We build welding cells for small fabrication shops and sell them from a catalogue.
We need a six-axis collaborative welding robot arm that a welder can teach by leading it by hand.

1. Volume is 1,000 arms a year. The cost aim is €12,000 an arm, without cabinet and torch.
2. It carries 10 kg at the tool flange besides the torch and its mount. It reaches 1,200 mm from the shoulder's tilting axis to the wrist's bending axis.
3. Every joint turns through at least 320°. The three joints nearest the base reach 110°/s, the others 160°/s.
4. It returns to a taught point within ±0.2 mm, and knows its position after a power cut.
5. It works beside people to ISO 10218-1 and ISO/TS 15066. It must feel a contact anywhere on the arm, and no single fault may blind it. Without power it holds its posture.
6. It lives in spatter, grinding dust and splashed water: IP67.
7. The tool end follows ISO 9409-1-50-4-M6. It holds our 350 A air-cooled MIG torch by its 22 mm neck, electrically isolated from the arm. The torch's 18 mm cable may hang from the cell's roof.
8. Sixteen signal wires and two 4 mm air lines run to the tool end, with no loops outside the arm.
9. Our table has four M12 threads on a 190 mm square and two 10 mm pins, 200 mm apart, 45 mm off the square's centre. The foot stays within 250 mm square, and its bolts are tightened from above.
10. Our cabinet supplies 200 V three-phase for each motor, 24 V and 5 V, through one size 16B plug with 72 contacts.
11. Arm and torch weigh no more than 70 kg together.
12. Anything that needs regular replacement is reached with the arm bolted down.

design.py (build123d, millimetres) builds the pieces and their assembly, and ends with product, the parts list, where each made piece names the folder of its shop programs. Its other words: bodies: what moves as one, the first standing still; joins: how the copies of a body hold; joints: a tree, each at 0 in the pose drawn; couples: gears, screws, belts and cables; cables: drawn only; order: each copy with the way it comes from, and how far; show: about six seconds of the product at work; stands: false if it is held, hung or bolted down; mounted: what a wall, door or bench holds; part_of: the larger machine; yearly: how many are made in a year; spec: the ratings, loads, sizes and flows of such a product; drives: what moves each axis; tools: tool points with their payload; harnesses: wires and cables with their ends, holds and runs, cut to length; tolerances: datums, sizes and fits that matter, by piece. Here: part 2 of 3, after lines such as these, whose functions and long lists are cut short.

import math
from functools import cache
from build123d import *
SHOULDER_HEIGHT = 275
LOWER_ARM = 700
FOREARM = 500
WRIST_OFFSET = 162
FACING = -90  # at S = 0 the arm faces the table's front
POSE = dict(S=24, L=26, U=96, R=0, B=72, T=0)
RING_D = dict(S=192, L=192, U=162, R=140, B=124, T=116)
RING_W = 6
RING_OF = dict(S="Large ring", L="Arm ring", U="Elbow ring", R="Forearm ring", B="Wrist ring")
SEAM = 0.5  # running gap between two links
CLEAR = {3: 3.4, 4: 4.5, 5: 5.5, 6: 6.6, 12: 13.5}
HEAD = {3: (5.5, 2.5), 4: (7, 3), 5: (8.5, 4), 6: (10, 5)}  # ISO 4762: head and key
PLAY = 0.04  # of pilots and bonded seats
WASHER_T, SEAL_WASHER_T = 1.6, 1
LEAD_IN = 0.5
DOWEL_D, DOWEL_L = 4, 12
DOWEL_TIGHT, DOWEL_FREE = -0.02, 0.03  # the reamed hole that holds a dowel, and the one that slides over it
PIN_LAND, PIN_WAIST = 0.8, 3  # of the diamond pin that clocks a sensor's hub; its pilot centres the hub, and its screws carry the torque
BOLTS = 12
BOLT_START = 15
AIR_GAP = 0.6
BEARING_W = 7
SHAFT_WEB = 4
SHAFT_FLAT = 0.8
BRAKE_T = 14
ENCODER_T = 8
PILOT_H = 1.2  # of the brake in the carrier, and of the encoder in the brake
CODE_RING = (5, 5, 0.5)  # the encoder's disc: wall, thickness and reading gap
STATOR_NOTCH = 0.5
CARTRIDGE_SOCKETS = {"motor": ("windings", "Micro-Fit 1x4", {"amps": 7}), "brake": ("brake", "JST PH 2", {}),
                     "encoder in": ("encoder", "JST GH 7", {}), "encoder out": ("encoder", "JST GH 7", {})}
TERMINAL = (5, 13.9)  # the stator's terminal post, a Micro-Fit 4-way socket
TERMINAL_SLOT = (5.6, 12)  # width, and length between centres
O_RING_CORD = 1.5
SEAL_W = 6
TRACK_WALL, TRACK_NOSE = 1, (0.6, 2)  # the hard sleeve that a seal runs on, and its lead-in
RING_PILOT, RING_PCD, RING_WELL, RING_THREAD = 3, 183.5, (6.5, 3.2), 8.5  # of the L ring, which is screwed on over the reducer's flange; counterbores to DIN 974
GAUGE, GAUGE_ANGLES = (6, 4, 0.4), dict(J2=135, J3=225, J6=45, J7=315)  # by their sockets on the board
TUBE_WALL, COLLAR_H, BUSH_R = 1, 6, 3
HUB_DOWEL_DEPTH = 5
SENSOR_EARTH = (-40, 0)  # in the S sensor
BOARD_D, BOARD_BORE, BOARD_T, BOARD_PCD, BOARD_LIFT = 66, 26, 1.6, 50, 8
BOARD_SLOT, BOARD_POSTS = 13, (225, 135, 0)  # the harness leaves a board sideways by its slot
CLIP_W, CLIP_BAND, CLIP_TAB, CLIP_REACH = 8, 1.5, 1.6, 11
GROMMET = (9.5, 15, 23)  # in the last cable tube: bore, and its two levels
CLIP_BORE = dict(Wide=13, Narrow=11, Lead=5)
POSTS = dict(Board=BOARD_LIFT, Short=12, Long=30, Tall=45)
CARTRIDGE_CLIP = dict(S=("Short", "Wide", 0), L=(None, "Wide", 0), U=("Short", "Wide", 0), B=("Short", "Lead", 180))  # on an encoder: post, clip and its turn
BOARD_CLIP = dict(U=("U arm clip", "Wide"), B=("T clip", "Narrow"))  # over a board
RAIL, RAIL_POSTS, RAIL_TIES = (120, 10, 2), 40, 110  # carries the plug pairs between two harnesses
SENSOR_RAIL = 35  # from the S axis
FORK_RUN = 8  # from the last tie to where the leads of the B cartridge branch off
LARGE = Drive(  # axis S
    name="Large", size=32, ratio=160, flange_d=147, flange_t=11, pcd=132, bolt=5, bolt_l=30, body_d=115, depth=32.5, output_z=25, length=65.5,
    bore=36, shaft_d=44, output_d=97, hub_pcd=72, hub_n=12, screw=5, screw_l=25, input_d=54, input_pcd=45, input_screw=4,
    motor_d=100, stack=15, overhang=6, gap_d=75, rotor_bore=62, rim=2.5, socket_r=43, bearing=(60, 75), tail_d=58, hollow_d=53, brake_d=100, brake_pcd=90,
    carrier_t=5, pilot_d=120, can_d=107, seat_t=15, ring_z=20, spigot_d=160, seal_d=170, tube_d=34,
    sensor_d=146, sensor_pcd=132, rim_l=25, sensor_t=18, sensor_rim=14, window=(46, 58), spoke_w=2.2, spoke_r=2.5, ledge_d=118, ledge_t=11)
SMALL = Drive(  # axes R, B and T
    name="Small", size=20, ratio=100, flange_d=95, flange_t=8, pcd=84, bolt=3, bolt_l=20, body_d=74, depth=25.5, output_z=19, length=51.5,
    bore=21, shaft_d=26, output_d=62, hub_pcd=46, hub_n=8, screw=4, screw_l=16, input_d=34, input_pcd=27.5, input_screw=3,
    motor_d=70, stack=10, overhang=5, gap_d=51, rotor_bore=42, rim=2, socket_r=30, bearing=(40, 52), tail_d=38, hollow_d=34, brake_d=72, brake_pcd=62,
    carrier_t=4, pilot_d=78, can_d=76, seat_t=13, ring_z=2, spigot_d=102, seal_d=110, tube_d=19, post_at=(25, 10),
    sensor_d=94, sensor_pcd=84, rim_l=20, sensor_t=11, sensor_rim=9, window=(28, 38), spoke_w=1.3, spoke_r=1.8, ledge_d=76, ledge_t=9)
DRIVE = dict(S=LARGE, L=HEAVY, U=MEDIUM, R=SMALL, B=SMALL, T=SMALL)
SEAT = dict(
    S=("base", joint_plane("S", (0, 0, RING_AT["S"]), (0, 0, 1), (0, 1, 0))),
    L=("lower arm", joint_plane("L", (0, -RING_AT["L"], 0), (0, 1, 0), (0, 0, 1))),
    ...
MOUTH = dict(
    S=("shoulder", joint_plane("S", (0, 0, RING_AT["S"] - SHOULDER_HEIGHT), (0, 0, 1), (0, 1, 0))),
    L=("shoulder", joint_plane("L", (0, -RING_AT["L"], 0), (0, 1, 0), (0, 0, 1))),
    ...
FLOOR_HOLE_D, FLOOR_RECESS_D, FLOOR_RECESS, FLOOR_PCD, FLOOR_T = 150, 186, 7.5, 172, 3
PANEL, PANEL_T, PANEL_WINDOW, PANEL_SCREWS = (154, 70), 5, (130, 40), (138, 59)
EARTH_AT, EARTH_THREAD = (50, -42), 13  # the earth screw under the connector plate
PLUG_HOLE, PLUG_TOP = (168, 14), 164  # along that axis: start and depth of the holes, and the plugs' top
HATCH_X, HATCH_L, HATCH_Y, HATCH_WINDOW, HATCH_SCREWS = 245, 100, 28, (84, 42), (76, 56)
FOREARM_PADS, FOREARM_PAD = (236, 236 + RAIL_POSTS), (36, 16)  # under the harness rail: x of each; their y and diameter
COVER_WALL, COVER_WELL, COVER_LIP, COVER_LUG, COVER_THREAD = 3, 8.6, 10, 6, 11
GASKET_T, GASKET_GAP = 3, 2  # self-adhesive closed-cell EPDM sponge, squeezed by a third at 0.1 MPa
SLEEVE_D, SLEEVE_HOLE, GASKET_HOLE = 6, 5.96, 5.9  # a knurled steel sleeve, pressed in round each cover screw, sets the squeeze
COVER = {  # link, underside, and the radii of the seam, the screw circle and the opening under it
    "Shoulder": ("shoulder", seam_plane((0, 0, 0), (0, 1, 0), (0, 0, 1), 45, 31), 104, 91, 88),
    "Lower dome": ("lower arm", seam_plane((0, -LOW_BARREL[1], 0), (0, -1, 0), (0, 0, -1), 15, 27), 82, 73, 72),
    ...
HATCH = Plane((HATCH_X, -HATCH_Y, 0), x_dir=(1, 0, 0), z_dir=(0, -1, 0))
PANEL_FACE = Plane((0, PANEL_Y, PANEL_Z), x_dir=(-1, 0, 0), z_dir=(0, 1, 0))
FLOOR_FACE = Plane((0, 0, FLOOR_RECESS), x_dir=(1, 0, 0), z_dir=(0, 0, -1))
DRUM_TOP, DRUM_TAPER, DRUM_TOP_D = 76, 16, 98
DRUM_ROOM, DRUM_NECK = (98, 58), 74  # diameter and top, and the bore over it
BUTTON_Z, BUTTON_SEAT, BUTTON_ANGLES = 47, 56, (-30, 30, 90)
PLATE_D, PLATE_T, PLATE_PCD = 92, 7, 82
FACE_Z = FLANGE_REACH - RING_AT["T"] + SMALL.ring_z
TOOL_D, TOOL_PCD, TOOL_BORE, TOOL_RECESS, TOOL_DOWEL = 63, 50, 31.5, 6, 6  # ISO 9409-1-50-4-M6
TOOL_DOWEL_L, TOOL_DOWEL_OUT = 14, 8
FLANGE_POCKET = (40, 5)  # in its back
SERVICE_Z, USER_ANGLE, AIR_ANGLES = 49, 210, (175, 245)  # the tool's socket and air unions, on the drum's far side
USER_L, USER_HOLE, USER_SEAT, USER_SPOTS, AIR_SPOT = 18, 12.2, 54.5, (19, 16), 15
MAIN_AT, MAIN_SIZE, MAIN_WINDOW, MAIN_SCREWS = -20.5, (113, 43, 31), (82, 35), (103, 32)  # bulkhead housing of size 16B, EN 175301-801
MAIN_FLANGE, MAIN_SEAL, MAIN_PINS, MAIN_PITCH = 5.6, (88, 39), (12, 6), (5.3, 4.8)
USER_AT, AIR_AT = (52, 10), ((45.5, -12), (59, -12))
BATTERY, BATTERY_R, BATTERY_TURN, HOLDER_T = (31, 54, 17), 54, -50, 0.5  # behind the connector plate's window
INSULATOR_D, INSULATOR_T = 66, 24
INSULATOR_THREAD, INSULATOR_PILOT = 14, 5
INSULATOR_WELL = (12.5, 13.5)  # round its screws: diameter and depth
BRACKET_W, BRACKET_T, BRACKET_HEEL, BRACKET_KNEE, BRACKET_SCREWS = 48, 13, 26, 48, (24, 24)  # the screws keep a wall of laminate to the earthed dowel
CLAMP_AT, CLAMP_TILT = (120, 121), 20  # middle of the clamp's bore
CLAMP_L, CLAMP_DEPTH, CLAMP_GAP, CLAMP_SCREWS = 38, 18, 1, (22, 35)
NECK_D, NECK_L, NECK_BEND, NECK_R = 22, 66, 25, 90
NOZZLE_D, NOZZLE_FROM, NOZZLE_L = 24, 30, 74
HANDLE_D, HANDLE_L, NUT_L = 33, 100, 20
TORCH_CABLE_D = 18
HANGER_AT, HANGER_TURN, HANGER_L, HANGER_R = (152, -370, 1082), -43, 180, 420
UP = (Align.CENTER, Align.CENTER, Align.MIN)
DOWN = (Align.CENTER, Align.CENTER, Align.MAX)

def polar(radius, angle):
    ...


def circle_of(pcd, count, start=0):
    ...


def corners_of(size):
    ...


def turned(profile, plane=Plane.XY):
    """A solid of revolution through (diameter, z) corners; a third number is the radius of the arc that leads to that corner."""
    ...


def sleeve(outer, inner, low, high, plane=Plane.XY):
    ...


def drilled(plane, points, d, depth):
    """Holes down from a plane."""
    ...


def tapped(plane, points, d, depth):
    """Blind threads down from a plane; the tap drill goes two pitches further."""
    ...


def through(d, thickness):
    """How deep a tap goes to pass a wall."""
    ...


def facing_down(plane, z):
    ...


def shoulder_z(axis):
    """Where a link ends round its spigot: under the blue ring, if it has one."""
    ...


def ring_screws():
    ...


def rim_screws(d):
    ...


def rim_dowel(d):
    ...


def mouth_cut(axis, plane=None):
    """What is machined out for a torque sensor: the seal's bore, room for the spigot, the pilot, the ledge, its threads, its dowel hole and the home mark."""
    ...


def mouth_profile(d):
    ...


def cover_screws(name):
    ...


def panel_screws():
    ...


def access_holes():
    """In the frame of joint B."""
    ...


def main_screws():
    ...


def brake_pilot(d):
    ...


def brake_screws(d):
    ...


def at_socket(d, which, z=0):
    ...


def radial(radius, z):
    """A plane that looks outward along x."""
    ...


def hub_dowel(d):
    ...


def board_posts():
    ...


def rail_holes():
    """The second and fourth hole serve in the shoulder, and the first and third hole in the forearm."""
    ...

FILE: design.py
def make_sensor_board():
    with BuildPart() as board:
        Cylinder(BOARD_D / 2, BOARD_T, align=UP)
        Hole(BOARD_BORE / 2)
        Box(BOARD_D, BOARD_SLOT, BOARD_T, align=(Align.MAX, Align.CENTER, Align.MIN), mode=Mode.SUBTRACT)
        with Locations(*board_posts()):
            Hole(1.6)
    return board.part


def drum_profile():
    d, outer, seat = SMALL, RING_D["T"], DRUM_TOP - PLATE_T
    return [*mouth_profile(d), (d.ledge_d, d.ledge_z), (DRUM_ROOM[0], d.ledge_z), DRUM_ROOM, (DRUM_NECK, DRUM_ROOM[1]), (DRUM_NECK, seat), (PLATE_D, seat),
            (PLATE_D, DRUM_TOP - LEAD_IN), (PLATE_D + 1, DRUM_TOP), (DRUM_TOP_D, DRUM_TOP), (outer, DRUM_TOP - DRUM_TAPER, 20), (outer, d.mouth_z + 0.5), (outer - 1, d.mouth_z)]


def drum_seat(angle, z=BUTTON_Z, radius=BUTTON_SEAT):
    return Plane((*polar(radius, angle), z), x_dir=(*polar(1, angle + 90), 0), z_dir=(*polar(1, angle), 0))


def make_teach_drum():
    with BuildPart() as drum:
        add(turned(drum_profile()))
        add(mouth_cut("T", Plane.XY)[1:], mode=Mode.SUBTRACT)
        add(tapped(Plane.XY.offset(DRUM_TOP - PLATE_T), circle_of(PLATE_PCD, 6), 4, through(4, DRUM_TOP - PLATE_T - DRUM_ROOM[1])), mode=Mode.SUBTRACT)
        for angle in BUTTON_ANGLES:
            add([sleeve(18, 0, 0, 4, drum_seat(angle)), sleeve(12, 0, -10, 0, drum_seat(angle))], mode=Mode.SUBTRACT)
        for seat in (drum_seat(angle, SERVICE_Z) for angle in AIR_ANGLES):
            add([sleeve(AIR_SPOT, 0, 0, 4, seat), sleeve(9, 0, -10, 0, seat)], mode=Mode.SUBTRACT)
        seat = drum_seat(USER_ANGLE, SERVICE_Z, USER_SEAT)
        add([sleeve(USER_SPOTS[0], 0, 0, 5, seat), sleeve(USER_HOLE, 0, -PANEL_T, 0, seat), sleeve(USER_SPOTS[1], 0, -PANEL_T - 3, -PANEL_T, seat)], mode=Mode.SUBTRACT)
    return drum.part


def flange_profile():
    plate, boss, low, floor = PLATE_D - PLAY, TOOL_D - 0.02, DRUM_TOP - PLATE_T, FACE_Z - TOOL_RECESS
    return [(0, low + FLANGE_POCKET[1]), (FLANGE_POCKET[0], low + FLANGE_POCKET[1]), (FLANGE_POCKET[0], low), (plate - 1, low), (plate, low + LEAD_IN), (plate, DRUM_TOP),
            (boss, DRUM_TOP), (boss, FACE_Z - LEAD_IN), (boss - 1, FACE_Z), (TOOL_BORE + 1, FACE_Z), (TOOL_BORE, FACE_Z - LEAD_IN), (TOOL_BORE, floor), (0, floor)]


def make_tool_flange():
    face = Plane.XY.offset(FACE_Z)
    with BuildPart() as flange:
        add(turned(flange_profile()))
        with Locations((0, 0, DRUM_TOP)):
            with PolarLocations(PLATE_PCD / 2, 6):
                CounterBoreHole(CLEAR[4] / 2, 3.75, 4)
        add(tapped(face, circle_of(TOOL_PCD, 4), 6, 10), mode=Mode.SUBTRACT)
        add(drilled(face, [polar(TOOL_PCD / 2, 45)], TOOL_DOWEL, 8), mode=Mode.SUBTRACT)
    return flange.part


# Torch mount

def insulator_profile():
    pilot = TOOL_BORE - PLAY
    return [(0, -INSULATOR_PILOT), (pilot - 1, -INSULATOR_PILOT), (pilot, LEAD_IN - INSULATOR_PILOT), (pilot, 0), (INSULATOR_D - 2, 0), (INSULATOR_D, 1),
            (INSULATOR_D, INSULATOR_T - 1), (INSULATOR_D - 2, INSULATOR_T), (0, INSULATOR_T)]


def make_insulator():
    with BuildPart() as disc:
        add(turned(insulator_profile()))
        with Locations((0, 0, INSULATOR_T)):
            with PolarLocations(TOOL_PCD / 2, 4):
                CounterBoreHole(CLEAR[6] / 2, INSULATOR_WELL[0] / 2, INSULATOR_WELL[1])
        add(tapped(Plane.XY.offset(INSULATOR_T), corners_of(BRACKET_SCREWS), 6, INSULATOR_THREAD), mode=Mode.SUBTRACT)
        with Locations(polar(TOOL_PCD / 2, 45)):
            Cylinder((TOOL_DOWEL + 2 * DOWEL_TIGHT) / 2, TOOL_DOWEL_OUT, align=UP, mode=Mode.SUBTRACT)
    return disc.part


TORCH = Plane((CLAMP_AT[0], 0, CLAMP_AT[1]), x_dir=(1, 0, 0), z_dir=(0, 0, 1)).rotated((0, -CLAMP_TILT, 0))  # z toward the nozzle
CLAMP_FACE = Plane(TORCH.origin, x_dir=TORCH.z_dir, z_dir=TORCH.x_dir)


def bracket_side():
    """The bracket's outline seen from the side."""
    on_clamp = lambda x, z: tuple(Plane.XZ.to_local_coords(TORCH.from_local_coords((x, 0, z))))[:2]
    top, low, half, face = INSULATOR_T, INSULATOR_T + BRACKET_T, CLAMP_L / 2, -CLAMP_GAP / 2
    hollows = [on_clamp(-CLAMP_DEPTH - 8, -half), (BRACKET_KNEE - 14, low)]
    with BuildSketch() as side:
        with BuildLine():
            Polyline((-BRACKET_HEEL, top), (BRACKET_KNEE, top), hollows[0], on_clamp(face, -half), on_clamp(face, half), on_clamp(-CLAMP_DEPTH - 8, half),
                     on_clamp(-CLAMP_DEPTH - 52, -10), hollows[1], (-BRACKET_HEEL, low), close=True)
        make_face()
        fillet([v for v in side.vertices() if any(math.dist((v.X, v.Y), p) < 1 for p in hollows + [(BRACKET_KNEE, top)])], 11)
    return side.sketch


def make_torch_bracket():
    with BuildPart() as bracket:
        extrude(Plane.XZ * bracket_side(), amount=BRACKET_W / 2, both=True)
        add(sleeve(NECK_D, 0, -CLAMP_L / 2 - 1, CLAMP_L / 2 + 1, TORCH), mode=Mode.SUBTRACT)
        add(tapped(CLAMP_FACE.offset(-CLAMP_GAP / 2), corners_of(CLAMP_SCREWS), 5, 11), mode=Mode.SUBTRACT)
        add(drilled(Plane.XY.offset(INSULATOR_T + BRACKET_T), corners_of(BRACKET_SCREWS), CLEAR[6], BRACKET_T), mode=Mode.SUBTRACT)
    return bracket.part


def make_clamp_cap():
    with BuildPart() as cap:
        with Locations((0, 0, CLAMP_GAP / 2)):
            Box(CLAMP_L, BRACKET_W, CLAMP_DEPTH - CLAMP_GAP / 2, align=UP)
        chamfer(cap.edges().filter_by(Axis.X).group_by(Axis.Z)[-1], 1)
        Cylinder(NECK_D / 2, CLAMP_L, rotation=(0, 90, 0), mode=Mode.SUBTRACT)
        with Locations(*[(x, y, CLAMP_DEPTH) for x, y in corners_of(CLAMP_SCREWS)]):
            CounterBoreHole(CLEAR[5] / 2, 4.75, 7.5)
    return cap.part


# Bought parts of the joints, to their catalogue sizes

def make_reducer_housing(d):
    with BuildPart() as case:
        with Locations((0, 0, -d.depth)):
            Cylinder(d.body_d / 2, d.depth + d.output_z - 1, align=UP)
        chamfer(case.edges().filter_by(GeomType.CIRCLE), 0.8)
        Cylinder(d.flange_d / 2, d.flange_t, align=UP)
        with PolarLocations(d.pcd / 2, BOLTS, BOLT_START):
            Hole(d.bolt / 2 + 0.25)
        with Locations((0, 0, 2)):  # the output turns in here, on crossed rollers
            Cylinder(d.output_d / 2 + 0.45, d.output_z, align=UP, mode=Mode.SUBTRACT)
        Hole(d.shaft_d / 2 + 0.45)
    return case.part


def make_reducer_output(d):
    with BuildPart() as disc:
        with Locations((0, 0, 2.3)):
            Cylinder(d.output_d / 2, d.output_z - 2.3, align=UP)
        chamfer(disc.edges().filter_by(GeomType.CIRCLE), 0.5)
        with Locations((0, 0, d.output_z)):
            with PolarLocations(d.hub_pcd / 2, d.hub_n, d.hub_start):
                Hole(d.screw / 2, 1.5 * d.screw)
            with Locations(hub_dowel(d)):
                Hole((DOWEL_D + DOWEL_TIGHT) / 2, HUB_DOWEL_DEPTH)
            Cylinder(d.shaft_d / 2 + 2.5, 2, mode=Mode.SUBTRACT)
        Hole(d.shaft_d / 2 + 0.45)
    return disc.part


def make_wave_generator(d):
    with BuildPart() as shaft:
        with Locations((0, 0, d.input_z)):
            Cylinder(d.shaft_d / 2, d.length, align=UP)
            Cylinder(d.input_d / 2, -d.depth - 0.4 - d.input_z, align=UP)
            with PolarLocations(d.input_pcd / 2, 6):
                Cylinder(d.input_screw / 2, 4.5, align=UP, mode=Mode.SUBTRACT)
        Hole(d.bore / 2)
    return shaft.part


def make_stator(d):
    with BuildPart() as stack:
        with BuildSketch(Plane.XY.offset(d.stack_low)):
            Circle(d.motor_d / 2)
            Circle(d.gap_d / 2, mode=Mode.SUBTRACT)
            with PolarLocations(d.gap_d / 2, 18):
                Rectangle(2.4, 1.2, mode=Mode.SUBTRACT)
        extrude(amount=d.stack)
        chamfer(stack.edges().filter_by(GeomType.CIRCLE).group_by(SortBy.RADIUS)[-1], 0.3)
        with Locations(radial(d.motor_d / 2 - STATOR_NOTCH, d.stack_low + d.stack / 2)):
            Box(3.2, d.stack, 2, align=UP, mode=Mode.SUBTRACT)
    return stack.part


def make_windings(d):
    outer, inner, low = d.motor_d - 2 * d.rim, d.gap_d + 2.6, d.stack_low - d.overhang
    with BuildPart() as windings:
        add([sleeve(outer, inner, d.stack_top, d.stack_top + d.overhang), sleeve(outer, inner, low, d.stack_low)])
        chamfer(windings.edges().group_by(Axis.Z)[-1], 1.5)
        with Locations(at_socket(d, "motor", d.rear_z)):
            Box(*TERMINAL, low - d.rear_z, align=UP)
            Box(TERMINAL[0] - 1.2, TERMINAL[1] - 0.8, 6, align=UP, mode=Mode.SUBTRACT)
    return windings.part


def make_rotor(d):
    outer = d.gap_d / 2 - AIR_GAP
    with BuildPart() as rotor:
        with BuildSketch(Plane.XY.offset(d.stack_low - 2)):
            Circle(outer)
            Circle(d.rotor_bore / 2, mode=Mode.SUBTRACT)
            with PolarLocations(outer, 20):
                Rectangle(4, 0.5, mode=Mode.SUBTRACT)
        extrude(amount=d.stack + 4)
        chamfer(rotor.edges().filter_by(GeomType.CIRCLE).group_by(SortBy.RADIUS)[0], LEAD_IN)
    return rotor.part


def make_bearing_ring(d, outer):
    middle = sum(d.bearing) / 2
    with BuildPart() as ring:
        add(sleeve(*((d.bearing[1], middle + 0.1) if outer else (middle - 0.1, d.bearing[0])), d.wall_z - BEARING_W, d.wall_z))
        chamfer(ring.edges().filter_by(GeomType.CIRCLE), 0.4)
    return ring.part


def flatted_bore(d):
    with BuildPart() as bore:
        with BuildSketch(Plane.XY.offset(d.rear_z)):
            Circle((d.tail_d + PLAY) / 2)
            with Locations(((d.tail_d + PLAY) / 2 - SHAFT_FLAT, 0)):
                Rectangle(5, 40, align=(Align.MIN, Align.CENTER), mode=Mode.SUBTRACT)
        extrude(amount=BRAKE_T + ENCODER_T)
    return bore.part


def brake_rotor(d, gap=0):
    """The brake's hub, which stands against the shaft's shoulder, and its friction disc."""
    return (sleeve(d.tail_d + 6 + 2 * gap, 0, d.encoder_z - CODE_RING[2] - gap, d.back_z + 3 * gap),
            sleeve(2 * d.socket_r - 8 + 2 * gap, 0, d.back_z - 4.2 - gap / 3, d.back_z - 2.2 + gap / 3))


def splines(d, play=0):
    with BuildSketch(Plane.XY.offset(d.rear_z)) as section:
        Circle(d.tail_d / 2 + 3 + play)
        with PolarLocations(d.tail_d / 2 + 3, 12):
            Rectangle(2.4 - 2 * play, 5 - 2 * play, mode=Mode.SUBTRACT)
    return section.sketch


def rim_notch(d, which, width):
    """A notch along the rim of brake and encoder, for a terminal post."""
    return at_socket(d, which, d.rear_z) * Solid.make_box(20, width, BRAKE_T + ENCODER_T, Plane((-TERMINAL_SLOT[0] / 2, -width / 2, 0)))


def encoder_pilot(d):
    return d.tail_d + 2 * CODE_RING[0] + 4


def make_brake(d):
    nose, recess = brake_pilot(d) - PLAY / 2, encoder_pilot(d)
    with BuildPart() as brake:
        add(turned([(0, d.encoder_z + PILOT_H + 0.2), (recess, d.encoder_z + PILOT_H + 0.2), (recess, d.encoder_z), (d.brake_d, d.encoder_z), (d.brake_d, d.back_z),
                    (nose, d.back_z), (nose, d.back_z + PILOT_H - 0.2), (nose - 0.4, d.back_z + PILOT_H), (0, d.back_z + PILOT_H)]))
        add([*brake_rotor(d, 0.6), rim_notch(d, "motor", TERMINAL[1] + 1), *drilled(Plane.XY.offset(d.back_z), brake_screws(d), CLEAR[3], BRAKE_T)], mode=Mode.SUBTRACT)
        with Locations(at_socket(d, "brake", d.rear_z)):  # the coil's socket, JST PH 2
            Box(5.2, 7, ENCODER_T, align=UP)
            Box(4.6, 6, 4.5, align=UP, mode=Mode.SUBTRACT)
    return brake.part


def make_brake_hub(d):
    with BuildPart() as hub:
        add(brake_rotor(d)[0])
        extrude(splines(d), amount=BRAKE_T + ENCODER_T, mode=Mode.INTERSECT)
        add(flatted_bore(d), mode=Mode.SUBTRACT)
    return hub.part


def make_brake_disc(d):
    """It floats on the hub's splines."""
    with BuildPart() as disc:
        add(brake_rotor(d)[1])
        extrude(splines(d, 0.03), amount=BRAKE_T + ENCODER_T, mode=Mode.SUBTRACT)
    return disc.part


def make_encoder(d):
    rear, nose, (wall, thick, gap) = facing_down(Plane.XY, d.rear_z), encoder_pilot(d) - PLAY / 2, CODE_RING
    room, floor, top = d.tail_d + 2 * (wall + gap), d.encoder_z - thick - 2 * gap, d.encoder_z + PILOT_H
    with BuildPart() as encoder:
        add(turned([(d.tail_d + 1, d.rear_z), (d.brake_d, d.rear_z), (d.brake_d, d.encoder_z), (nose, d.encoder_z), (nose, top - 0.2), (nose - 0.4, top),
                    (room, top), (room, floor), (d.tail_d + 1, floor)]))
        add([rim_notch(d, "motor", TERMINAL[1] + 1), rim_notch(d, "brake", 8)], mode=Mode.SUBTRACT)
        add(drilled(rear, brake_screws(d), CLEAR[3], ENCODER_T) + drilled(rear, brake_screws(d), 6, 3), mode=Mode.SUBTRACT)
        with Locations((*d.post_at, d.rear_z)):
            Cylinder(1.5, 7, align=UP, mode=Mode.SUBTRACT)
        with Locations(at_socket(d, "encoder in", d.rear_z), at_socket(d, "encoder out", d.rear_z)):  # JST GH 7
            Box(4.4, 10.2, 3, align=UP, mode=Mode.SUBTRACT)
    return encoder.part


def code_screw(d):
    """Where the set screw of the encoder's disc bears on the shaft's flat."""
    return radial(d.tail_d / 2 - SHAFT_FLAT, d.encoder_z - CODE_RING[2] - CODE_RING[1] / 2)


def make_encoder_disc(d):
    """It stands against the brake's hub, which sets its reading gap."""
    wall, thick, gap = CODE_RING
    with BuildPart() as disc:
        add(sleeve(d.tail_d + 2 * wall, 0, d.encoder_z - gap - thick, d.encoder_z - gap))
        add([flatted_bore(d), sleeve(3, 0, -1, 2 * wall, code_screw(d))], mode=Mode.SUBTRACT)
    return disc.part


def make_seal_track(d):
    bore, (ramp, length) = d.spigot_d - 2 * TRACK_WALL + PLAY, TRACK_NOSE
    return turned([(bore, d.mouth_z - SEAM), (d.spigot_d, d.mouth_z - SEAM), (d.spigot_d, d.spigot_top - length), (d.spigot_d - 2 * ramp, d.spigot_top), (bore, d.spigot_top)])


def make_lip_seal(d):
    """One lip looks out to the seam and one in, with grease between them. They are drawn 0.3 into the track, and the rim 0.2 into its bore."""
    lip, rim, middle = d.spigot_d - 0.6, d.seal_d + 0.4, d.mouth_z + SEAL_W / 2
    half = [(rim, SEAL_W / 2 - 0.5), (rim - 1, SEAL_W / 2), (rim - 3, SEAL_W / 2), (rim - 3, 0.7), (lip + 4.6, 0.7), (lip + 1.2, 2.7), (lip, 2.1)]
    return turned([*((dia, middle + z) for dia, z in half), (lip + 3, middle), *((dia, middle - z) for dia, z in reversed(half))])


def make_o_ring(d):
    with BuildPart() as ring:
        Torus((d.body_d + O_RING_CORD) / 2, O_RING_CORD / 2)
    return ring.part


def make_cable_bush(d):
    """A bell mouth over the cable tube's free end, where the harness turns off; it leaves the whole bore free."""
    bore, seat = d.tube_d - 2 * TUBE_WALL, d.tube_d - 0.08
    return turned([(seat, 0), (seat, 6), (bore + 2 * BUSH_R, 6), (bore + 2 * BUSH_R, -BUSH_R), (bore, 0, BUSH_R)])


def make_gauge_bridge():
    with BuildPart() as foil:
        Box(*GAUGE, align=UP)
    return foil.part


# Other bought parts

def hexagon(across, low, high):
    with BuildPart() as prism:
        with BuildSketch(Plane.XY.offset(low)):
            RegularPolygon(across / 2, 6, major_radius=False)
        extrude(amount=high - low)
    return prism.part


def make_screw(d, length):
    head, key = HEAD[d]
    with BuildPart() as screw:
        add(turned([(0, -length), (0.8 * d, -length), (d, 0.1 * d - length), (d, 0), (head, 0), (head, 0.9 * d), (head - 0.2 * d, d), (0, d)]))
        add(hexagon(key, 0.45 * d, d), mode=Mode.SUBTRACT)
    return screw.part


def make_set_screw(d, length):
    with BuildPart() as screw:
        add(turned([(0, -length), (d - 0.72, -length), (d, 0.36 - length), (d, 0), (0, 0)]))
        add(hexagon(d / 2, -0.39 * length, 0), mode=Mode.SUBTRACT)
    return screw.part


def make_washer():
    return sleeve(12, 6.4, 0, WASHER_T)


def make_sealing_washer():
    return sleeve(8, 3.8, 0, SEAL_WASHER_T)


def make_sleeve():
    return sleeve(SLEEVE_D, CLEAR[4], -GASKET_GAP, COVER_WALL)


def make_dowel(d=DOWEL_D, length=DOWEL_L):
    with BuildPart() as pin:
        Cylinder(d / 2, length, align=UP)
        chamfer(pin.edges().filter_by(GeomType.CIRCLE), d / 10)
    return pin.part


def make_diamond_pin():
    """Its shank is round. Its head bears on two lands along x, and is free along y, toward the joint's axis."""
    with BuildPart() as pin:
        add(make_dowel())
        with BuildSketch(Plane.XY.offset(HUB_DOWEL_DEPTH)):
            x, y = math.sqrt(DOWEL_D ** 2 - PIN_LAND ** 2) / 2, PIN_LAND / 2
            relief = Polygon((x, y), (x, DOWEL_D), (-x, DOWEL_D), (-x, y), (0, PIN_WAIST / 2), align=None)
            mirror(relief, about=Plane.XZ)
        extrude(amount=DOWEL_L, dir=(0, 0, 1), mode=Mode.SUBTRACT)
    return pin.part


def make_tool_dowel():
    return make_dowel(TOOL_DOWEL, TOOL_DOWEL_L)


def make_post(height):
    with BuildPart() as post:
        add(hexagon(5.5, 0, height))
        Cylinder(1.5, 6, align=DOWN)
        with Locations((0, 0, height)):
            Cylinder(1.5, 6, align=DOWN, mode=Mode.SUBTRACT)
    return post.part


def make_snap_post():
    top = BOARD_LIFT + BOARD_T + 0.05
    with BuildPart() as post:
        add([hexagon(5.5, 0, BOARD_LIFT), turned([(0, -6), (3, -6), (3, top), (3.9, top), (2, top + 3), (0, top + 3)])])
        with Locations((0, 0, 3)):
            Box(1.2, 8, BOARD_LIFT + 3, align=UP, mode=Mode.SUBTRACT)
    return post.part


def make_clip(bore):
    """A padded P-clip: its screw on the z axis, the bundle along x."""
    radius = bore / 2 + CLIP_BAND
    with BuildPart() as clip:
        with BuildSketch(Plane.YZ):
            with Locations((-CLIP_REACH, 0)):
                Rectangle(CLIP_REACH + 4, CLIP_TAB, align=Align.MIN)
            with Locations((-CLIP_REACH, radius)):
                Circle(radius)
                Circle(bore / 2, mode=Mode.SUBTRACT)
        extrude(amount=CLIP_W / 2, both=True)
        Hole(CLEAR[3] / 2)
    return clip.part


def make_grommet():
    return sleeve(SMALL.tube_d - 2 * TUBE_WALL + 0.6, *GROMMET)


def make_teach_button():
    return turned([(0, -10), (12, -10), (12, 0), (16, 0), (16, 1.5), (14.5, 2.2), (11, 2.2), (11, 1.6), (10.4, 1.6), (10.4, 2.6), (0, 3)])


def make_user_socket():
    """M12, 17 pins: its flange behind the wall, and 10 of thread free in front of its nut."""
    return turned([(0, -4), (10, -4), (10, -2), (15, -2), (15, 0), (12, 0), (12, USER_L), (10.2, USER_L), (10.2, USER_L - 7), (8.2, USER_L - 7), (8.2, USER_L - 0.5), (0, USER_L - 0.5)])


def make_socket_nut():
    with BuildPart() as nut:
        add(hexagon(14, 0, 3))
        Hole(6)
    return nut.part


def make_socket_cap():
    return turned([(12, -7), (15, -7), (15, 1), (14, 1.5), (0, 1.5), (0, 0), (12, 0)])


def make_air_plug():
    return turned([(0, 2), (3.4, 2), (4, 2.5), (4, 13), (6, 13), (6, 17.5), (5, 18), (0, 18)])


def make_air_union():
    """A bulkhead union, threaded M9 x 0.75, with a push-in end on each side."""
    with BuildPart() as union:
        add([hexagon(11, 0, 4), turned([(0, -14), (8, -14), (8, -11), (9, -11), (9, 13), (0, 13)])])
        add(turned([(0, -14), (4, -14), (4, -3), (2.5, -3), (2.5, 2), (4, 2), (4, 13), (0, 13)]), mode=Mode.SUBTRACT)
    return union.part


def make_main_socket():
    length, width, height = MAIN_SIZE
    with BuildPart() as socket:
        with BuildSketch():
            RectangleRounded(length, width, 4)
            with Locations(*corners_of(MAIN_SCREWS)):
                Circle(CLEAR[4] / 2, mode=Mode.SUBTRACT)
        extrude(amount=MAIN_FLANGE)
        with BuildSketch():
            RectangleRounded(length - 20, width, 4)
        extrude(amount=height)
        with BuildSketch(Plane.XY.offset(height)):
            RectangleRounded(length - 25, width - 5, 2)
            RectangleRounded(MAIN_WINDOW[0] - 4, MAIN_WINDOW[1] - 2, 1, mode=Mode.SUBTRACT)
            with GridLocations(*MAIN_PITCH, *MAIN_PINS):
                Circle(1)
        extrude(amount=-12, mode=Mode.SUBTRACT)
        extrude(seal_band(2), amount=1.2, mode=Mode.SUBTRACT)
        Box(MAIN_WINDOW[0] - 3, MAIN_WINDOW[1] - 3, 7, align=DOWN)
        with Locations((-22, 0, 20), (22, 0, 20)):  # pegs of the hood's locking levers
            Cylinder(2, width + 7, rotation=(90, 0, 0))
    return socket.part


def seal_band(width):
    """A band along the main socket's seal."""
    with BuildSketch() as band:
        RectangleRounded(MAIN_SEAL[0] + width, MAIN_SEAL[1] + width, 4 + width / 2)
        RectangleRounded(MAIN_SEAL[0] - width, MAIN_SEAL[1] - width, 4 - width / 2, mode=Mode.SUBTRACT)
    return band.sketch


def make_socket_seal():
    with BuildPart() as seal:
        extrude(Plane.XY.offset(-0.3) * seal_band(1.3), amount=1.5)
    return seal.part


def battery_section(grown=0):
    with BuildSketch() as section:
        with Locations((0, BATTERY[2] / 2)):
            RectangleRounded(BATTERY[0] + 2 * grown, BATTERY[2] + 2 * grown, 7 + grown)
    return Plane.XZ * section.sketch


def make_battery():
    with BuildPart() as pack:
        extrude(battery_section(), amount=BATTERY[1] / 2, both=True)
    return pack.part


def make_battery_holder():
    """A spring clip whose legs close over the pack's shoulders."""
    with BuildPart() as holder:
        extrude(battery_section(HOLDER_T), amount=15, both=True)
        extrude(battery_section(), amount=15, both=True, mode=Mode.SUBTRACT)
        split(bisect_by=Plane.XY.offset(BATTERY[2] - 4), keep=Keep.BOTTOM)
    return holder.part


NOZZLE = Plane(Pos(-NECK_R, 0, NECK_L) * Rot(0, -NECK_BEND, 0) * Pos(NECK_R, 0, NOZZLE_FROM))


def make_torch_neck():
    bend_end = NOZZLE.offset(-NOZZLE_FROM).origin
    with BuildPart() as neck:
        with BuildLine():
            Line((0, 0, -CLAMP_L / 2), (0, 0, NECK_L))
            TangentArc((0, 0, NECK_L), bend_end, tangent=(0, 0, 1))
            Line(bend_end, NOZZLE.origin)
        with BuildSketch(Plane.XY.offset(-CLAMP_L / 2)):
            Circle(NECK_D / 2)
            Circle(3, mode=Mode.SUBTRACT)
        sweep()
    return neck.part


def make_gas_nozzle():
    return turned([(20, 0), (NOZZLE_D - 1, 0), (NOZZLE_D, 1), (NOZZLE_D, NOZZLE_L - 16), (18, NOZZLE_L), (15, NOZZLE_L), (20, NOZZLE_L - 16)], NOZZLE)


def make_contact_tip():
    with BuildPart() as tip:
        add(turned([(6, 0), (14, 0), (14, 40), (8, 42), (8, NOZZLE_L - 8), (5, NOZZLE_L - 2), (1.4, NOZZLE_L - 2), (1.4, 36), (6, 36)], NOZZLE))
        with Locations(NOZZLE.offset(30)):  # gas ports
            Cylinder(1.25, 16, rotation=(90, 0, 0), mode=Mode.SUBTRACT)
    return tip.part


def make_torch_handle():
    low, top = -CLAMP_L / 2, -CLAMP_L / 2 - HANDLE_L
    return turned([(6, low), (HANDLE_D - 3, low), (HANDLE_D, low - 3), (HANDLE_D, top + 2), (HANDLE_D - 2, top), (6, top)])


def make_torch_nut():
    low = -CLAMP_L / 2 - HANDLE_L
    return turned([(6, low), (30, low), (30, low - 12), (24, low - NUT_L), (TORCH_CABLE_D, low - NUT_L), (TORCH_CABLE_D, low - 4), (6, low - 4)])


def saddle(angle):
    """A section of the cable's way through the hanger."""
    return Plane(Pos(0, 0, -HANGER_R) * Rot(0, angle, 0) * Pos(0, 0, HANGER_R) * Rot(0, 90, 0))


def make_hanger():
    """A curved saddle round the torch cable, with flared ends and a lug."""
    half = math.degrees(HANGER_L / 2 / HANGER_R)
    bend = Axis((0, 0, -HANGER_R), (0, 1, 0))
    with BuildPart() as hanger:
        with BuildSketch(saddle(-half + 1)):
            Circle(14)
        revolve(axis=bend, revolution_arc=2 * half - 2)
        for side in (1, -1):
            add(turned([(0, -28 * side), (25, -28 * side), (36, -4 * side), (36, 0), (0, 0)], saddle(side * half)))
        with BuildSketch(Plane.XZ) as lug:
            Polygon((-66, 0), (20, 0), (12, 30), (52, 42), (44, 54), (-16, 64), (-52, 36), align=None)
            fillet(lug.vertices(), 5)
            with Locations((-8, 50)):
                Circle(5, mode=Mode.SUBTRACT)
            with Locations((0, 15.5)):  # slot for the strap
                Rectangle(23, 6, mode=Mode.SUBTRACT)
        extrude(amount=6, both=True)
        with BuildSketch(saddle(-half - 1)):
            Circle(TORCH_CABLE_D / 2 + 0.5)
        revolve(axis=bend, revolution_arc=2 * half + 2, mode=Mode.SUBTRACT)
    return hanger.part


def make_hanger_strap():
    with BuildPart() as strap:
        with BuildSketch(Plane.YZ.offset(-11)):
            with Locations((0, -11.9)):
                SlotOverall(57, 35, rotation=90)
                SlotOverall(52.8, 31, rotation=90, mode=Mode.SUBTRACT)
        extrude(amount=22)
    return strap.part


def make_swivel():
    """The ring through the hanger's lug, and the swivel over it."""
    with BuildPart() as swivel:
        with Locations((0, 0, 17)):
            Torus(17, 3, rotation=(0, 90, 0))
        add(turned([(0, 34), (8, 34), (8, 46), (15, 52), (15, 82), (6, 96), (0, 96)]))
    return swivel.part


# The arm as it stands: every copy with its body, joins and step of assembly

FRAME = {"base": Location()}
FRAME["shoulder"] = Pos(0, 0, SHOULDER_HEIGHT) * Rot(0, 0, FACING + POSE["S"])
FRAME["lower arm"] = FRAME["shoulder"] * Rot(0, POSE["L"], 0)
FRAME["elbow"] = FRAME["lower arm"] * Pos(0, 0, LOWER_ARM) * Rot(0, 90 - POSE["U"], 0)
FRAME["forearm"] = FRAME["elbow"] * Rot(POSE["R"], 0, 0)
FRAME["wrist"] = FRAME["forearm"] * Pos(FOREARM, 0, 0) * Rot(0, POSE["B"], 0)
FRAME["flange"] = FRAME["wrist"] * Pos(0, WRIST_OFFSET, 0) * Rot(POSE["T"], 0, 0)
TOOL = FRAME["flange"] * MOUTH["T"][1].offset(FACE_Z).location
HANGER = Pos(*HANGER_AT) * Rot(0, 0, HANGER_TURN)
FLIP = Rot(180, 0, 0)

places, bodies, joins, order, copy = {}, {link: [] for link in FRAME}, [], [], {}
ends, holds, rails = {}, {}, {}


def frame(entry):
    return FRAME[entry[0]] * entry[1].location


def point(place, *p):
    return [round(v, 3) for v in (place * Pos(*p)).position]


def way(place, *v):
    return [round(c, 6) for c in (place * Pos(*v)).position - place.position]


def put(piece, body, place, key=None):
    """Notes a copy and gives its name."""
    places.setdefault(piece, []).append(place)
    name = f"{piece}-{len(places[piece])}"
    bodies.setdefault(body, []).append(name)
    copy[key] = name
    return name


def step(names, place, travel):
    """Copies come in along the z of a place: from above if travel is positive."""
    return {"put": [names] if isinstance(names, str) else names, "from": way(place, 0, 0, math.copysign(1, travel)), "travel": abs(travel)}


def led_in(name, place, *moves):
    """A copy comes in by several straight moves, which are given from its place outward."""
    return {"put": [name], "path": [way(place, *move) for move in moves]}


def screws(d, length, body, place, points, travel=None):
    """Class 12.9, set with threadlocker."""
    return step([put(f"Screw M{d}x{length}", body, place * Pos(*p)) for p in points], place, travel or length + 5)


def group(name, steps):
    order.append({"group": name, "steps": steps})
    return "@" + name


def socket_end(on, by, place, row=(0, 1, 0), **more):
    return {"on": on, "by": by, "at": point(place, 0, 0, 0), "out": way(place, 0, 0, 1), "row": way(place, *row), **more}


def clip_steps(hold, body, place, post, clip):
    """A harness clip, on a post if it has one."""
    top = place * Pos(0, 0, POSTS.get(post, 0))
    steps = [step(put(f"{post} post", body, place), place, 15)] if post else []
    steps += [step(put(f"{clip} clip", body, top, hold), top, 15), screws(3, 6, body, top, [(0, 0, CLIP_TAB)])]
    holds[hold] = {"by": copy[hold], "at": point(top, 0, -CLIP_REACH, CLIP_BORE[clip] / 2 + CLIP_BAND), "along": way(top, 1, 0, 0)}
    return steps


def rail_steps(link, place, post, holes, axes, travel):
    """A harness rail on two posts. The harness that comes from each of two joints is tied to one of its ends."""
    top = rails[link] = place * Pos(0, 0, POSTS[post] + RAIL[2])
    rail = put("Harness rail", link, place * Pos(0, 0, POSTS[post]))
    for axis, side in zip(axes, (-1, 1)):
        holds[f"{axis} tie"] = {"tie": rail, "at": point(top, side * RAIL_TIES / 2, 0, 6), "along": way(top, 1, 0, 0)}
    return [step([put(f"{post} post", link, place * Pos(*p)) for p in holes], place, 15),
            led_in(rail, place, *travel), screws(3, 6, link, top, holes)]


def cartridge_steps(axis):
    """Builds a joint's cartridge aside, screws it into its link, and puts the blue ring and the seal's track over it."""
    d, link, at, rotor = DRIVE[axis], SEAT[axis][0], frame(SEAT[axis]), f"{axis} rotor"
    part = lambda piece, body, place=at: put(f"{d.name} {piece}", body, place, (axis, piece))
    of = lambda piece: copy[axis, piece]
    rear = lambda z: at * Pos(0, 0, z) * FLIP
    notch, flat = at * radial(d.motor_d / 2 - STATOR_NOTCH, d.stack_low + d.stack / 2).location, at * code_screw(d).location
    shaft = group(f"{axis} shaft", [{"put": [part("rotor shaft", rotor)]}, step(part("rotor", rotor), at, -75)])
    carrier = group(f"{axis} carrier", [{"put": [part("motor carrier", link)]}, step([part("bearing outer ring", link), part("bearing inner ring", rotor)], at, 100),
                                        step([part("stator", link), part("windings", link)], at, 120), step(put("Set screw M3x4", link, notch * Pos(0, 0, 4)), notch, 10)])
    steps = [{"put": [part("reducer housing", link), part("reducer output", MOUTH[axis][0], frame(MOUTH[axis])), part("wave generator", rotor)]},
             step(shaft, at, -20), screws(d.input_screw, 8, rotor, rear(d.input_z - SHAFT_WEB), circle_of(d.input_pcd, 6), 75),
             step(part("O-ring", link, at * Pos(0, 0, -1)), at, -120), step(carrier, at, -120),
             step([part("brake", link), part("brake hub", rotor), part("brake disc", rotor)], at, -30),
             step(part("encoder disc", rotor), at, -20), step(put("Set screw M3x5", rotor, flat * Pos(0, 0, 5)), flat, 30),
             step(part("encoder", link), at, -20), screws(3, 25, link, rear(d.rear_z + 3), brake_screws(d))]
    pin = put("Diamond pin", MOUTH[axis][0], frame(MOUTH[axis]) * Pos(*hub_dowel(d), d.output_z - HUB_DOWEL_DEPTH))
    steps.append(step(pin, at, 15))
    joins.append([pin, of("reducer output"), "press"])
    if axis in CARTRIDGE_CLIP:
        post, clip, turn = CARTRIDGE_CLIP[axis]
        steps += clip_steps(f"{axis} clip", link, at * Pos(*d.post_at, d.rear_z) * Rot(0, 180, turn), post, clip)
    for socket, (piece, by, more) in CARTRIDGE_SOCKETS.items():
        ends[f"{axis} {socket}"] = socket_end(of(piece), by, at * at_socket(d, socket, d.rear_z) * FLIP, keyed="label", **more)
    joins.extend([of(a), of(b), how] for a, b, how in (
        ("rotor", "rotor shaft", "glue"), ("stator", "motor carrier", "press"), ("bearing outer ring", "motor carrier", "glue"), ("bearing inner ring", "rotor shaft", "glue")))
    fit = [step(group(f"{axis} cartridge", steps), at, 170), screws(d.bolt, d.bolt_l, link, at * Pos(0, 0, d.flange_t), circle_of(d.pcd, BOLTS, BOLT_START), 50)]
    if axis in RING_OF:
        fit.append(step(put(RING_OF[axis], link, at * Pos(0, 0, shoulder_z(axis)), (axis, "ring")), at, 30))
        joins.append([of("ring"), copy[link], "glue"])
    if d.loose_spigot:
        fit.append(screws(3, 10, link, at * Pos(0, 0, d.well_top + RING_W - RING_WELL[1]), ring_screws(), 25))
    fit.append(step(part("seal track", link), at, 30))
    joins.append([of("seal track"), of("ring") if d.loose_spigot else copy[link], "glue"])
    return fit


def gauge_spot(axis, socket):
    d = DRIVE[axis]
    return frame(MOUTH[axis]) * Rot(0, 0, GAUGE_ANGLES[socket]) * Pos(sum(d.window) / 2, d.spoke_w / 2, d.sensor_z - d.sensor_rim / 2) * Rot(-90, 0, 0)

def sensor_steps(axis):
    """Screws a torque sensor, with its gauges and cable tube, into the mouth of its link, and presses the seal in."""
    d, link, at = DRIVE[axis], MOUTH[axis][0], frame(MOUTH[axis])
    disc, tube, seal = (put(f"{d.name} {piece}", link, at, (axis, piece)) for piece in ("torque sensor", "cable tube", "lip seal"))
    gauges = [led_in(put("Gauge bridge", link, gauge_spot(axis, socket), (axis, socket)), gauge_spot(axis, socket), (0, 0, 3), (0, -30, 0)) for socket in GAUGE_ANGLES]
    dowel = put("Dowel", link, at * Pos(*rim_dowel(d), d.sensor_z - DOWEL_L / 2))
    joins.extend([[tube, disc, "glue"], *([copy[axis, socket], disc, "glue"] for socket in GAUGE_ANGLES), [dowel, copy[link], "press"], [seal, copy[link], "press"]])
    sensor = group(f"{axis} sensor", [{"put": [disc]}, *gauges, step(tube, at, -25)])
    return [step(dowel, at, -40), step(sensor, at, -40), screws(d.screw, d.rim_l, link, at * Pos(0, 0, d.sensor_z - d.sensor_rim) * FLIP, rim_screws(d), 40), step(seal, at, -150)]


def hub_steps(axis):
    """Closes a joint: the sensor's hub is screwed to the reducer's output, the board goes over the screws, and the bush onto the cable tube."""
    d, link, at = DRIVE[axis], MOUTH[axis][0], frame(MOUTH[axis])
    back, top, spots = at * Pos(0, 0, d.sensor_z), at * Pos(0, 0, d.board_z + BOARD_T), board_posts()
    board = put("Sensor board", link, at * Pos(0, 0, d.board_z), (axis, "board"))
    steps = [screws(d.screw, d.screw_l, link, back, circle_of(d.hub_pcd, d.hub_n, d.hub_start), 200)]
    if link == "wrist":  # no driver reaches two of the board's holes
        plugs = [put("Screw plug", link, at * Pos(*p, PLUG_TOP)) for p in access_holes()]
        snaps = [put("Snap post", link, back * Pos(*spots.pop(0))) for _ in range(2)]
        joins.extend([*([plug, copy[link], "glue"] for plug in plugs), *([board, snap, "snap"] for snap in snaps)])
        steps += [step(plugs, at, 20), step(snaps, at, 15)]
    steps += [step([put("Board post", link, back * Pos(*p)) for p in spots], at, 200), step(board, at, 30)]
    ends.update({f"{axis} board {side}": {"board": board, "ref": ref, "keyed": "label"} for side, ref in (("in", "J1"), ("out", "J5"))})
    if axis in BOARD_CLIP:
        hold, clip = BOARD_CLIP[axis]
        steps += clip_steps(hold, link, top * Pos(*spots.pop()), "Long", clip)
    if spots:
        steps.append(screws(3, 6, link, top, spots, 200))
    bush = put(f"Cable bush {d.tube_d}", link, at * Pos(0, 0, d.rear_z), (axis, "bush"))
    joins.append([bush, copy[axis, "cable tube"], "press"])
    return [*steps, led_in(bush, frame(SEAT[axis]), (0, 0, -26), *([(70, 0, 0)] if axis == "R" else []))]  # that of R comes in by the hatch


def gasket_step(name, link, place):
    gasket = put(f"{name} gasket", link, place * Pos(0, 0, -GASKET_GAP))
    joins.append([gasket, copy[link], "glue"])
    return step(gasket, place, 60)


def cover_steps(name):
    """A cover on its gasket. Each screw stops on a sleeve, and squeezes its sealing washer by a fifth."""
    link, plane = COVER[name][:2] if name in COVER else ("forearm", HATCH)
    place, points = frame((link, plane)), cover_screws(name) if name in COVER else corners_of(HATCH_SCREWS)
    lid, sleeves, seat = put(f"{name} cover", link, place), [put("Sleeve", link, place * Pos(*p)) for p in points], place * Pos(0, 0, COVER_WALL)
    joins.extend([piece, lid, "press"] for piece in sleeves)
    return [gasket_step(name, link, place), step(group(f"{name} cover", [{"put": [lid]}, step(sleeves, place, -10)]), place, 80),
            step([put("Sealing washer", link, seat * Pos(*p, -0.1 * SEAL_WASHER_T)) for p in points], place, 80), screws(4, 12, link, seat * Pos(0, 0, 0.8 * SEAL_WASHER_T), points, 80)]


def service_steps(end, link, wall, socket, unions):
    """The user socket and two air unions in a wall, with the cap and plugs that shut them while the torch needs none."""
    name, back = put("User socket", link, socket), socket * Pos(0, 0, -4) * FLIP
    ends[f"{end} user"] = socket_end(name, "solder", back, pins=pin_grid(back, 16, 4, (1.8, 1.8)))
    joins.append([name, wall, "glue"])
    steps = [led_in(name, socket, (0, 0, -USER_L - 1), (0, 2.8, 0), (0, 0, -20)),
             step(put("Socket nut", link, socket * Pos(0, 0, PANEL_T)), socket, 20), step(put("Socket cap", link, socket * Pos(0, 0, USER_L)), socket, 15)]
    for k, place in enumerate(unions, 1):
        union, plug = put("Air union", link, place), put("Air plug", link, place)
        ends[f"{end} air {k}"] = socket_end(union, "fitting", place * Pos(0, 0, -14) * FLIP)
        joins.extend([[union, wall, "glue"], [plug, union, "press"]])
        steps += [step(union, place, 20), step(plug, place, 15)]
    return steps



def build_arm():
    first = {link: [{"put": [put(piece, link, FRAME[link], link)]}] for link, piece in zip(FRAME, ("Base", "Shoulder", "Lower arm", "Elbow", "Forearm", "Wrist"))}
    drum_at = frame(MOUTH["T"])
    drum = [{"put": [put("Teach drum", "flange", drum_at, "flange")]}]
    for k, angle in enumerate(BUTTON_ANGLES):
        seat = drum_at * drum_seat(angle).location
        drum.append(step(put("Teach button", "flange", seat, ("button", k)), seat, 20))
        joins.append([copy["button", k], "Teach drum-1", "glue"])
    services = service_steps("tool", "flange", "Teach drum-1", drum_at * drum_seat(USER_ANGLE, SERVICE_Z, USER_SEAT - PANEL_T).location,
                             [drum_at * drum_seat(angle, SERVICE_Z).location for angle in AIR_ANGLES])
    base = first["base"] + cartridge_steps("S")
    shoulder = group("shoulder", first["shoulder"] + sensor_steps("S") + sensor_steps("L"))
    base += [step(shoulder, frame(SEAT["S"]), 150)] + hub_steps("S")
    lower = group("lower arm", first["lower arm"] + cartridge_steps("L") + sensor_steps("U"))
    base += [step(lower, frame(SEAT["L"]), -170)] + hub_steps("L")
    base += rail_steps("shoulder", frame(MOUTH["S"]) * Pos(SENSOR_RAIL, 0, LARGE.sensor_z) * Rot(0, 0, 90), "Tall", rail_holes()[1::2], "SL", [(0, 0, 150)])
    lug = frame(MOUTH["S"]) * Pos(*SENSOR_EARTH, LARGE.sensor_z)  # the shoulder has no motor to earth it
    base.append(step(put("Screw M4x8", "shoulder", lug * Pos(0, 0, 0.8), "earth"), lug, 140))
    ends["shoulder earth"] = {"on": copy["earth"], "by": "ring M4", "at": point(lug, 0, 0, 0), "out": way(lug, 1, 0, 0), "row": way(lug, 0, 0, 1)}
    elbow = group("elbow", first["elbow"] + sensor_steps("R"))
    pad = FRAME["forearm"] * Plane((FOREARM_PADS[1], FOREARM_PAD[0], 0), x_dir=(1, 0, 0), z_dir=(0, -1, 0)).location
    upper = group("upper arm", first["forearm"] + rail_steps("forearm", pad, "Long", rail_holes()[::2], "RB", [(0, 0, 3), (-250, 0, 0)]) + cartridge_steps("R") + cartridge_steps("B")
                  + [step(elbow, frame(SEAT["R"]), 130)] + hub_steps("R") + cartridge_steps("U"))
    base += [step(upper, frame(SEAT["U"]), -140)] + hub_steps("U")
    wrist = group("wrist", first["wrist"] + sensor_steps("B"))
    base += [step(wrist, frame(SEAT["B"]), 130)] + hub_steps("B") + cartridge_steps("T")
    base += [step(group("teach drum", drum + services[3:] + sensor_steps("T")), drum_at, 130)] + hub_steps("T")
    order.extend([*base, step(put("Grommet", "flange", drum_at), drum_at, 70), *services[:3]])  # the user socket comes through the tube on its wires
    joins.append(["Grommet-1", copy["T", "cable tube"], "press"])
    holds["B fork"] = {"body": "forearm", "at": point(rails["forearm"], RAIL_TIES / 2 + FORK_RUN, 0, 5.2), "along": way(rails["forearm"], 1, 0, 0)}
    holds["grommet"] = {"by": "Grommet-1", "after": "Grommet-1", "at": point(drum_at, 0, 0, sum(GROMMET[1:]) / 2), "along": way(drum_at, 0, 0, 1)}


def pin_grid(place, count, columns, pitch):
    rows = math.ceil(count / columns)
    return {str(k + 1): point(place, (k % columns - (columns - 1) / 2) * pitch[0], (k // columns - (rows - 1) / 2) * pitch[1], 0) for k in range(count)}


def close_arm():
    at = frame(MOUTH["T"])
    order.extend([step(put("Tool flange", "flange", at), at, 40), screws(4, 10, "flange", at * Pos(0, 0, DRUM_TOP - 4), circle_of(PLATE_PCD, 6))])
    joins.append(["Tool flange-1", "Teach drum-1", "glue"])

    panel = PANEL_FACE.location
    front = panel * Pos(0, 0, PANEL_T)
    steps = [{"put": [put("Connector plate", "base", panel)]}, step([put(piece, "base", front * Pos(MAIN_AT, 0)) for piece in ("Main socket", "Socket seal")], panel, 20),
             screws(4, 10, "base", front * Pos(0, 0, MAIN_FLANGE), main_screws(), 45),
             *service_steps("base", "base", "Connector plate-1", panel * Pos(*USER_AT), [front * Pos(*p) for p in AIR_AT])]
    joins.extend([screw, "Connector plate-1", "glue"] for screw in steps[2]["put"])
    crimps = front * Pos(MAIN_AT, 0, -7) * FLIP
    ends["main"] = socket_end("Main socket-1", "solder", crimps, pins=pin_grid(crimps, math.prod(MAIN_PINS), MAIN_PINS[0], MAIN_PITCH) | {"PE": point(crimps, 35, 0, 0)})
    order.extend([gasket_step("Panel", "base", panel), step(group("connector plate", steps), panel, 80), screws(4, 12, "base", front, panel_screws())])
    earth = panel * Pos(*EARTH_AT)
    order.extend([step(put("Washer", "base", earth), earth, 10), screws(6, 10, "base", earth, [(0, 0, WASHER_T)])])

    floor = FLOOR_FACE.location
    pack = floor * Rot(0, 0, BATTERY_TURN) * Pos(BATTERY_R, 0, -HOLDER_T) * FLIP
    steps = [{"put": [put("Floor plate", "base", floor)]}, step(put("Battery holder", "base", pack), pack, 10), step(put("Battery", "base", pack), pack, 25)]
    joins.extend([["Battery holder-1", "Floor plate-1", "glue"], ["Battery-1", "Battery holder-1", "snap"]])
    ends["battery"] = socket_end("Battery-1", "JST PH 2", pack * Pos(-6, BATTERY[1] / 2, BATTERY[2] / 2) * Rot(-90, 0, 0), (1, 0, 0), keyed="label")
    order.extend([gasket_step("Floor", "base", floor), step(group("floor plate", steps), floor, 80), screws(4, 10, "base", floor * Pos(0, 0, FLOOR_T), circle_of(FLOOR_PCD, 6))])

    for name in (*COVER, "Hatch"):
        order.extend(cover_steps(name))


def fit_torch():
    torch, face, well = TOOL * TORCH.location, TOOL * CLAMP_FACE.location, TOOL * Pos(0, 0, INSULATOR_T - INSULATOR_WELL[1])
    dowel = put("Tool dowel", "flange", TOOL * Pos(*polar(TOOL_PCD / 2, 45), TOOL_DOWEL_OUT - TOOL_DOWEL_L))
    insulator = group("insulator", [{"put": [put("Insulator", "flange", TOOL)]}, step(dowel, TOOL, -15)])
    order.extend([
        step(insulator, TOOL, 20), step([put("Washer", "flange", well * Pos(*p)) for p in circle_of(TOOL_PCD, 4)], TOOL, 25),
        screws(6, 20, "flange", well * Pos(0, 0, WASHER_T), circle_of(TOOL_PCD, 4), 40),
        step(put("Torch bracket", "flange", TOOL), TOOL, 20), screws(6, 25, "flange", TOOL * Pos(0, 0, INSULATOR_T + BRACKET_T), corners_of(BRACKET_SCREWS)),
        step([put(piece, "flange", torch) for piece in ("Torch neck", "Torch handle", "Torch nut", "Gas nozzle", "Contact tip")], face, 60),
        step(put("Clamp cap", "flange", face), face, 30), screws(5, 20, "flange", face * Pos(0, 0, CLAMP_DEPTH - 7.5), corners_of(CLAMP_SCREWS), 35),
        step([put("Hanger", "base", HANGER), put("Hanger strap", "base", HANGER), put("Swivel", "base", HANGER * Pos(-8, 0, 50.7))], HANGER, 50)])
    joins.extend([[dowel, "Insulator-1", "press"], ["Torch neck-1", "Clamp cap-1", "clamp"]])


build_arm()
close_arm()
fit_torch()


# Wiring. The cabinet, which is left out, holds the supplies, the six servo amplifiers, the safety board and the stop circuit. A stop brakes the arm
# on its motors, and then cuts the amplifiers and the brake supply. Everything from the cabinet comes in by the main socket.
#   200 V three-phase from each axis's amplifier to its motor, with its earth
#   earth reaches each link through its stator, the shoulder by a wire of its own, and the base also by its earth screw
#   24 V to each brake by its own pair of wires, so that the cabinet or a release box opens one axis alone
#   5.25 V 0.4 A and a screened pair from the servo board, in and out of the six encoders; 3.6 V from the battery in the base
#   5 V 0.2 A and two screened RS-485 pairs from the safety board, in and out of the six sensor boards; the last unit of each bus has its terminator switched on
#   each screen's drain wire has a pin of its own in every plug, and is earthed in the cabinet
#   3.3 V from each sensor board to its four gauges; the teach buttons are read by the T board
#   16 user wires and two air hoses from the connector plate to the teach drum
# Three harnesses, made and tested on the bench, meet at plug pairs in the shoulder and in the forearm. Their plugs pass the cable tubes one by one.
# Through a joint the fine-stranded wires, pairs and hoses lie loose and greased, and fill at most 40% of the tube. Each twists by itself, over 360 mm or more:
# at most 500 degrees a metre, which the hoses bear; wires and pairs bear over twice that.

PHASE_WIRE = dict(Heavy="AWG18", Large="AWG20", Medium="AWG22", Small="AWG24")
PAIR, HOSE = {"kind": "2x0.05 screened twisted-pair robot cable with drain wire", "d": 1.6}, {"kind": "PU hose 4x2.5", "d": 4}
COLOURS = ("red", "black", "white", "blue", "yellow", "green", "brown", "grey")
PLUG_PAIRS = {  # the plug, its place across and over the middle of a rail, and its free length; the hoses meet in straight push-in unions
    "user 1": ("DF11 2x4", -14, 7, 56), "air 1": ("fitting", -4, 7, 57), "air 2": ("fitting", 4, 7, 57), "user 2": ("DF11 2x4", 14, 7, 56),
    "B": ("Nano-Fit 2x3", -13, 17, 55), "bus": ("CLIK-Mate 2x8", 0, 17, 55), "T": ("Nano-Fit 2x3", 13, 17, 55),
    "U": ("Nano-Fit 2x3", -12, 28, 60), "L": ("Micro-Fit 2x3", 0, 28, 60), "R": ("Nano-Fit 2x3", 12, 28, 60)}

# Free lengths, and the points by which the fitter leads the slack
JOINT_RUNS = dict(  # the holds behind the cartridge and beyond the sensor, the length, and points on each side in that side's frame
    S=("S clip", "S tie", 410, [], [(0, -6, 125), (2, -35, 155), (18, -70, 138), (33, -72, 108)]),
    L=("L clip", "L tie", 505, [(-12, 29, -123), (-38, 18, -144), (-28, -5, -157), (-5, -6, -140)], [(0, -20, 88), (-12, -65, 111), (-26, -77, 145)]),
    U=("U clip", "U arm clip", 425, [], [(0, 8, 85), (-18, 14, 122), (-50, -2, 118), (-42, -22, 88), (-5, -16, 84)]),
    R=("R tie", "U clip", 375, [], [(10, 0, 55), (34, 12, 80), (40, 42, 105), (34, 48, 145), (29, 20, 163)]),
    B=("B fork", "T clip", 360, [(100, -4, -93), (40, -6, -104), (12, -2, -102)], [(-2, -2, 55), (6, -9, 73)]),
    T=("T clip", "grommet", 360, [(12, 14, -144), (-8, -5, -156), (-12, -10, -130)], []))
BRANCHES = {  # of each harness, from each of its holds
    "Base": {"S clip": {"main": 124, "base user": 134, "base air 1": 126, "base air 2": 134, "battery": 80, "S motor": 85, "S brake": 80, "S encoder in": 95, "S encoder out": 130},
             "S tie": {"S board in": 70, "S board out": 90, "L board in": 150, "L board out": 140, "shoulder earth": 120}},
    "Arm": {"L tie": {}, "L clip": {"L motor": 110, "L brake": 50, "L encoder in": 140, "L encoder out": 95, "U arm clip": 668},
            "U arm clip": {"U board in": 42, "U board out": 55},
            "U clip": {"U motor": 85, "U brake": 75, "U encoder in": 105, "U encoder out": 85, "R board in": 148, "R board out": 100},
            "R tie": {"R motor": 60, "R brake": 60, "R encoder in": 70, "R encoder out": 55}},
    "Wrist": {"B tie": {"B fork": FORK_RUN}, "B fork": {"B clip": 145}, "B clip": {"B motor": 75, "B brake": 40, "B encoder in": 60, "B encoder out": 75},
              "T clip": {"B board in": 42, "B board out": 48, "T motor": 70, "T brake": 55, "T encoder in": 70},
              "grommet": {"T board in": 70, "tool user": 70, "tool air 1": 59, "tool air 2": 59}}}
LED_BY = {  # points on some branches, in a joint's frame
    "R board in": (MOUTH["R"], [(36, -10, 158), (46, -20, 135), (32, -14, 72)]), "R board out": (MOUTH["R"], [(34, 8, 110), (30, 14, 72)]),
    "L encoder in": (SEAT["L"], [(42, 30, -130), (28, 32, -146), (-20, 32, -146)]), "B clip": (SEAT["B"], [(130, 4, -77), (60, 19, -93)]),
    "B board in": (MOUTH["B"], [(33, -17, 64)]), "U arm clip": (SEAT["L"], [(65, 24, -117), (130, 14, -92), (350, 5, -66), (550, 5, -48)])}
BRAIDED = ("U arm clip", "B clip")  # the long branches to these holds lie against a link's wall
HARNESS_AXES = dict(Base="S", Arm="LUR", Wrist="BT")
GAUGE_RUN, GAUGE_EXTRA = dict(Heavy=68, Large=58, Medium=44, Small=37), dict(J2=0, J3=10, J6=0, J7=3)
BUTTON_RUNS = dict(board=9, key1=72, key2=68, key3=48)


def joint_run(axis):
    """A harness crosses each joint along its axis, and twists there."""
    d, (start, end, length, behind, beyond) = DRIVE[axis], JOINT_RUNS[axis]
    bore = [(0, 0, z) for z in (d.rear_z + 12, 0, d.tube_top - 2)[:2 if end == "grommet" else 3]]
    return [start, length, *(point(frame(SEAT[axis]), *p) for p in behind + bore), *(point(frame(MOUTH[axis]), *p) for p in beyond), end]


def branch(hold, length, to):
    joint, points = LED_BY.get(to, (None, []))
    return {"via": [hold, length, *(point(frame(joint), *p) for p in points), to], **({"cover": "braid"} if to in BRAIDED else {})}


def harness(name, after):
    branches = [(hold, length, to) for hold, lengths in BRANCHES[name].items() for to, length in lengths.items()]
    return {"name": name, "after": after, "ends": {to: ends[to] for *_, to in branches if to in ends}, "holds": {hold: holds[hold] for hold in BRANCHES[name]},
            "runs": [*map(joint_run, HARNESS_AXES[name]), *(branch(*run) for run in branches)], "wires": [], "cables": []}


trunk = [harness("Base", copy["earth"]), harness("Arm", copy["U", "bush"]), harness("Wrist", copy["T", "bush"])]
taken = {}


def next_pin(end):
    taken[end] = taken.get(end, 0) + 1
    return str(taken[end])


def plug_pair(k, plug):
    """A plug pair between a harness and the next."""
    link, (by, y, z, length) = list(rails)[k], PLUG_PAIRS[plug]
    name = f"{link} {plug}"
    for own, other, side, axis in ((trunk[k], trunk[k + 1], -1, "SR"[k]), (trunk[k + 1], trunk[k], 1, "LB"[k])):
        if name not in own["ends"]:
            own["ends"][name] = {"body": link, "by": by, "at": point(rails[link], 0, y, z), "out": way(rails[link], side, 0, 0), "row": way(rails[link], 0, 1, 0),
                                 "mates": f"{other['name']}.{name}", "keyed": "label", **({"amps": 7} if plug == "L" else {})}
            own["runs"].append([f"{axis} tie", length, name])
    return name
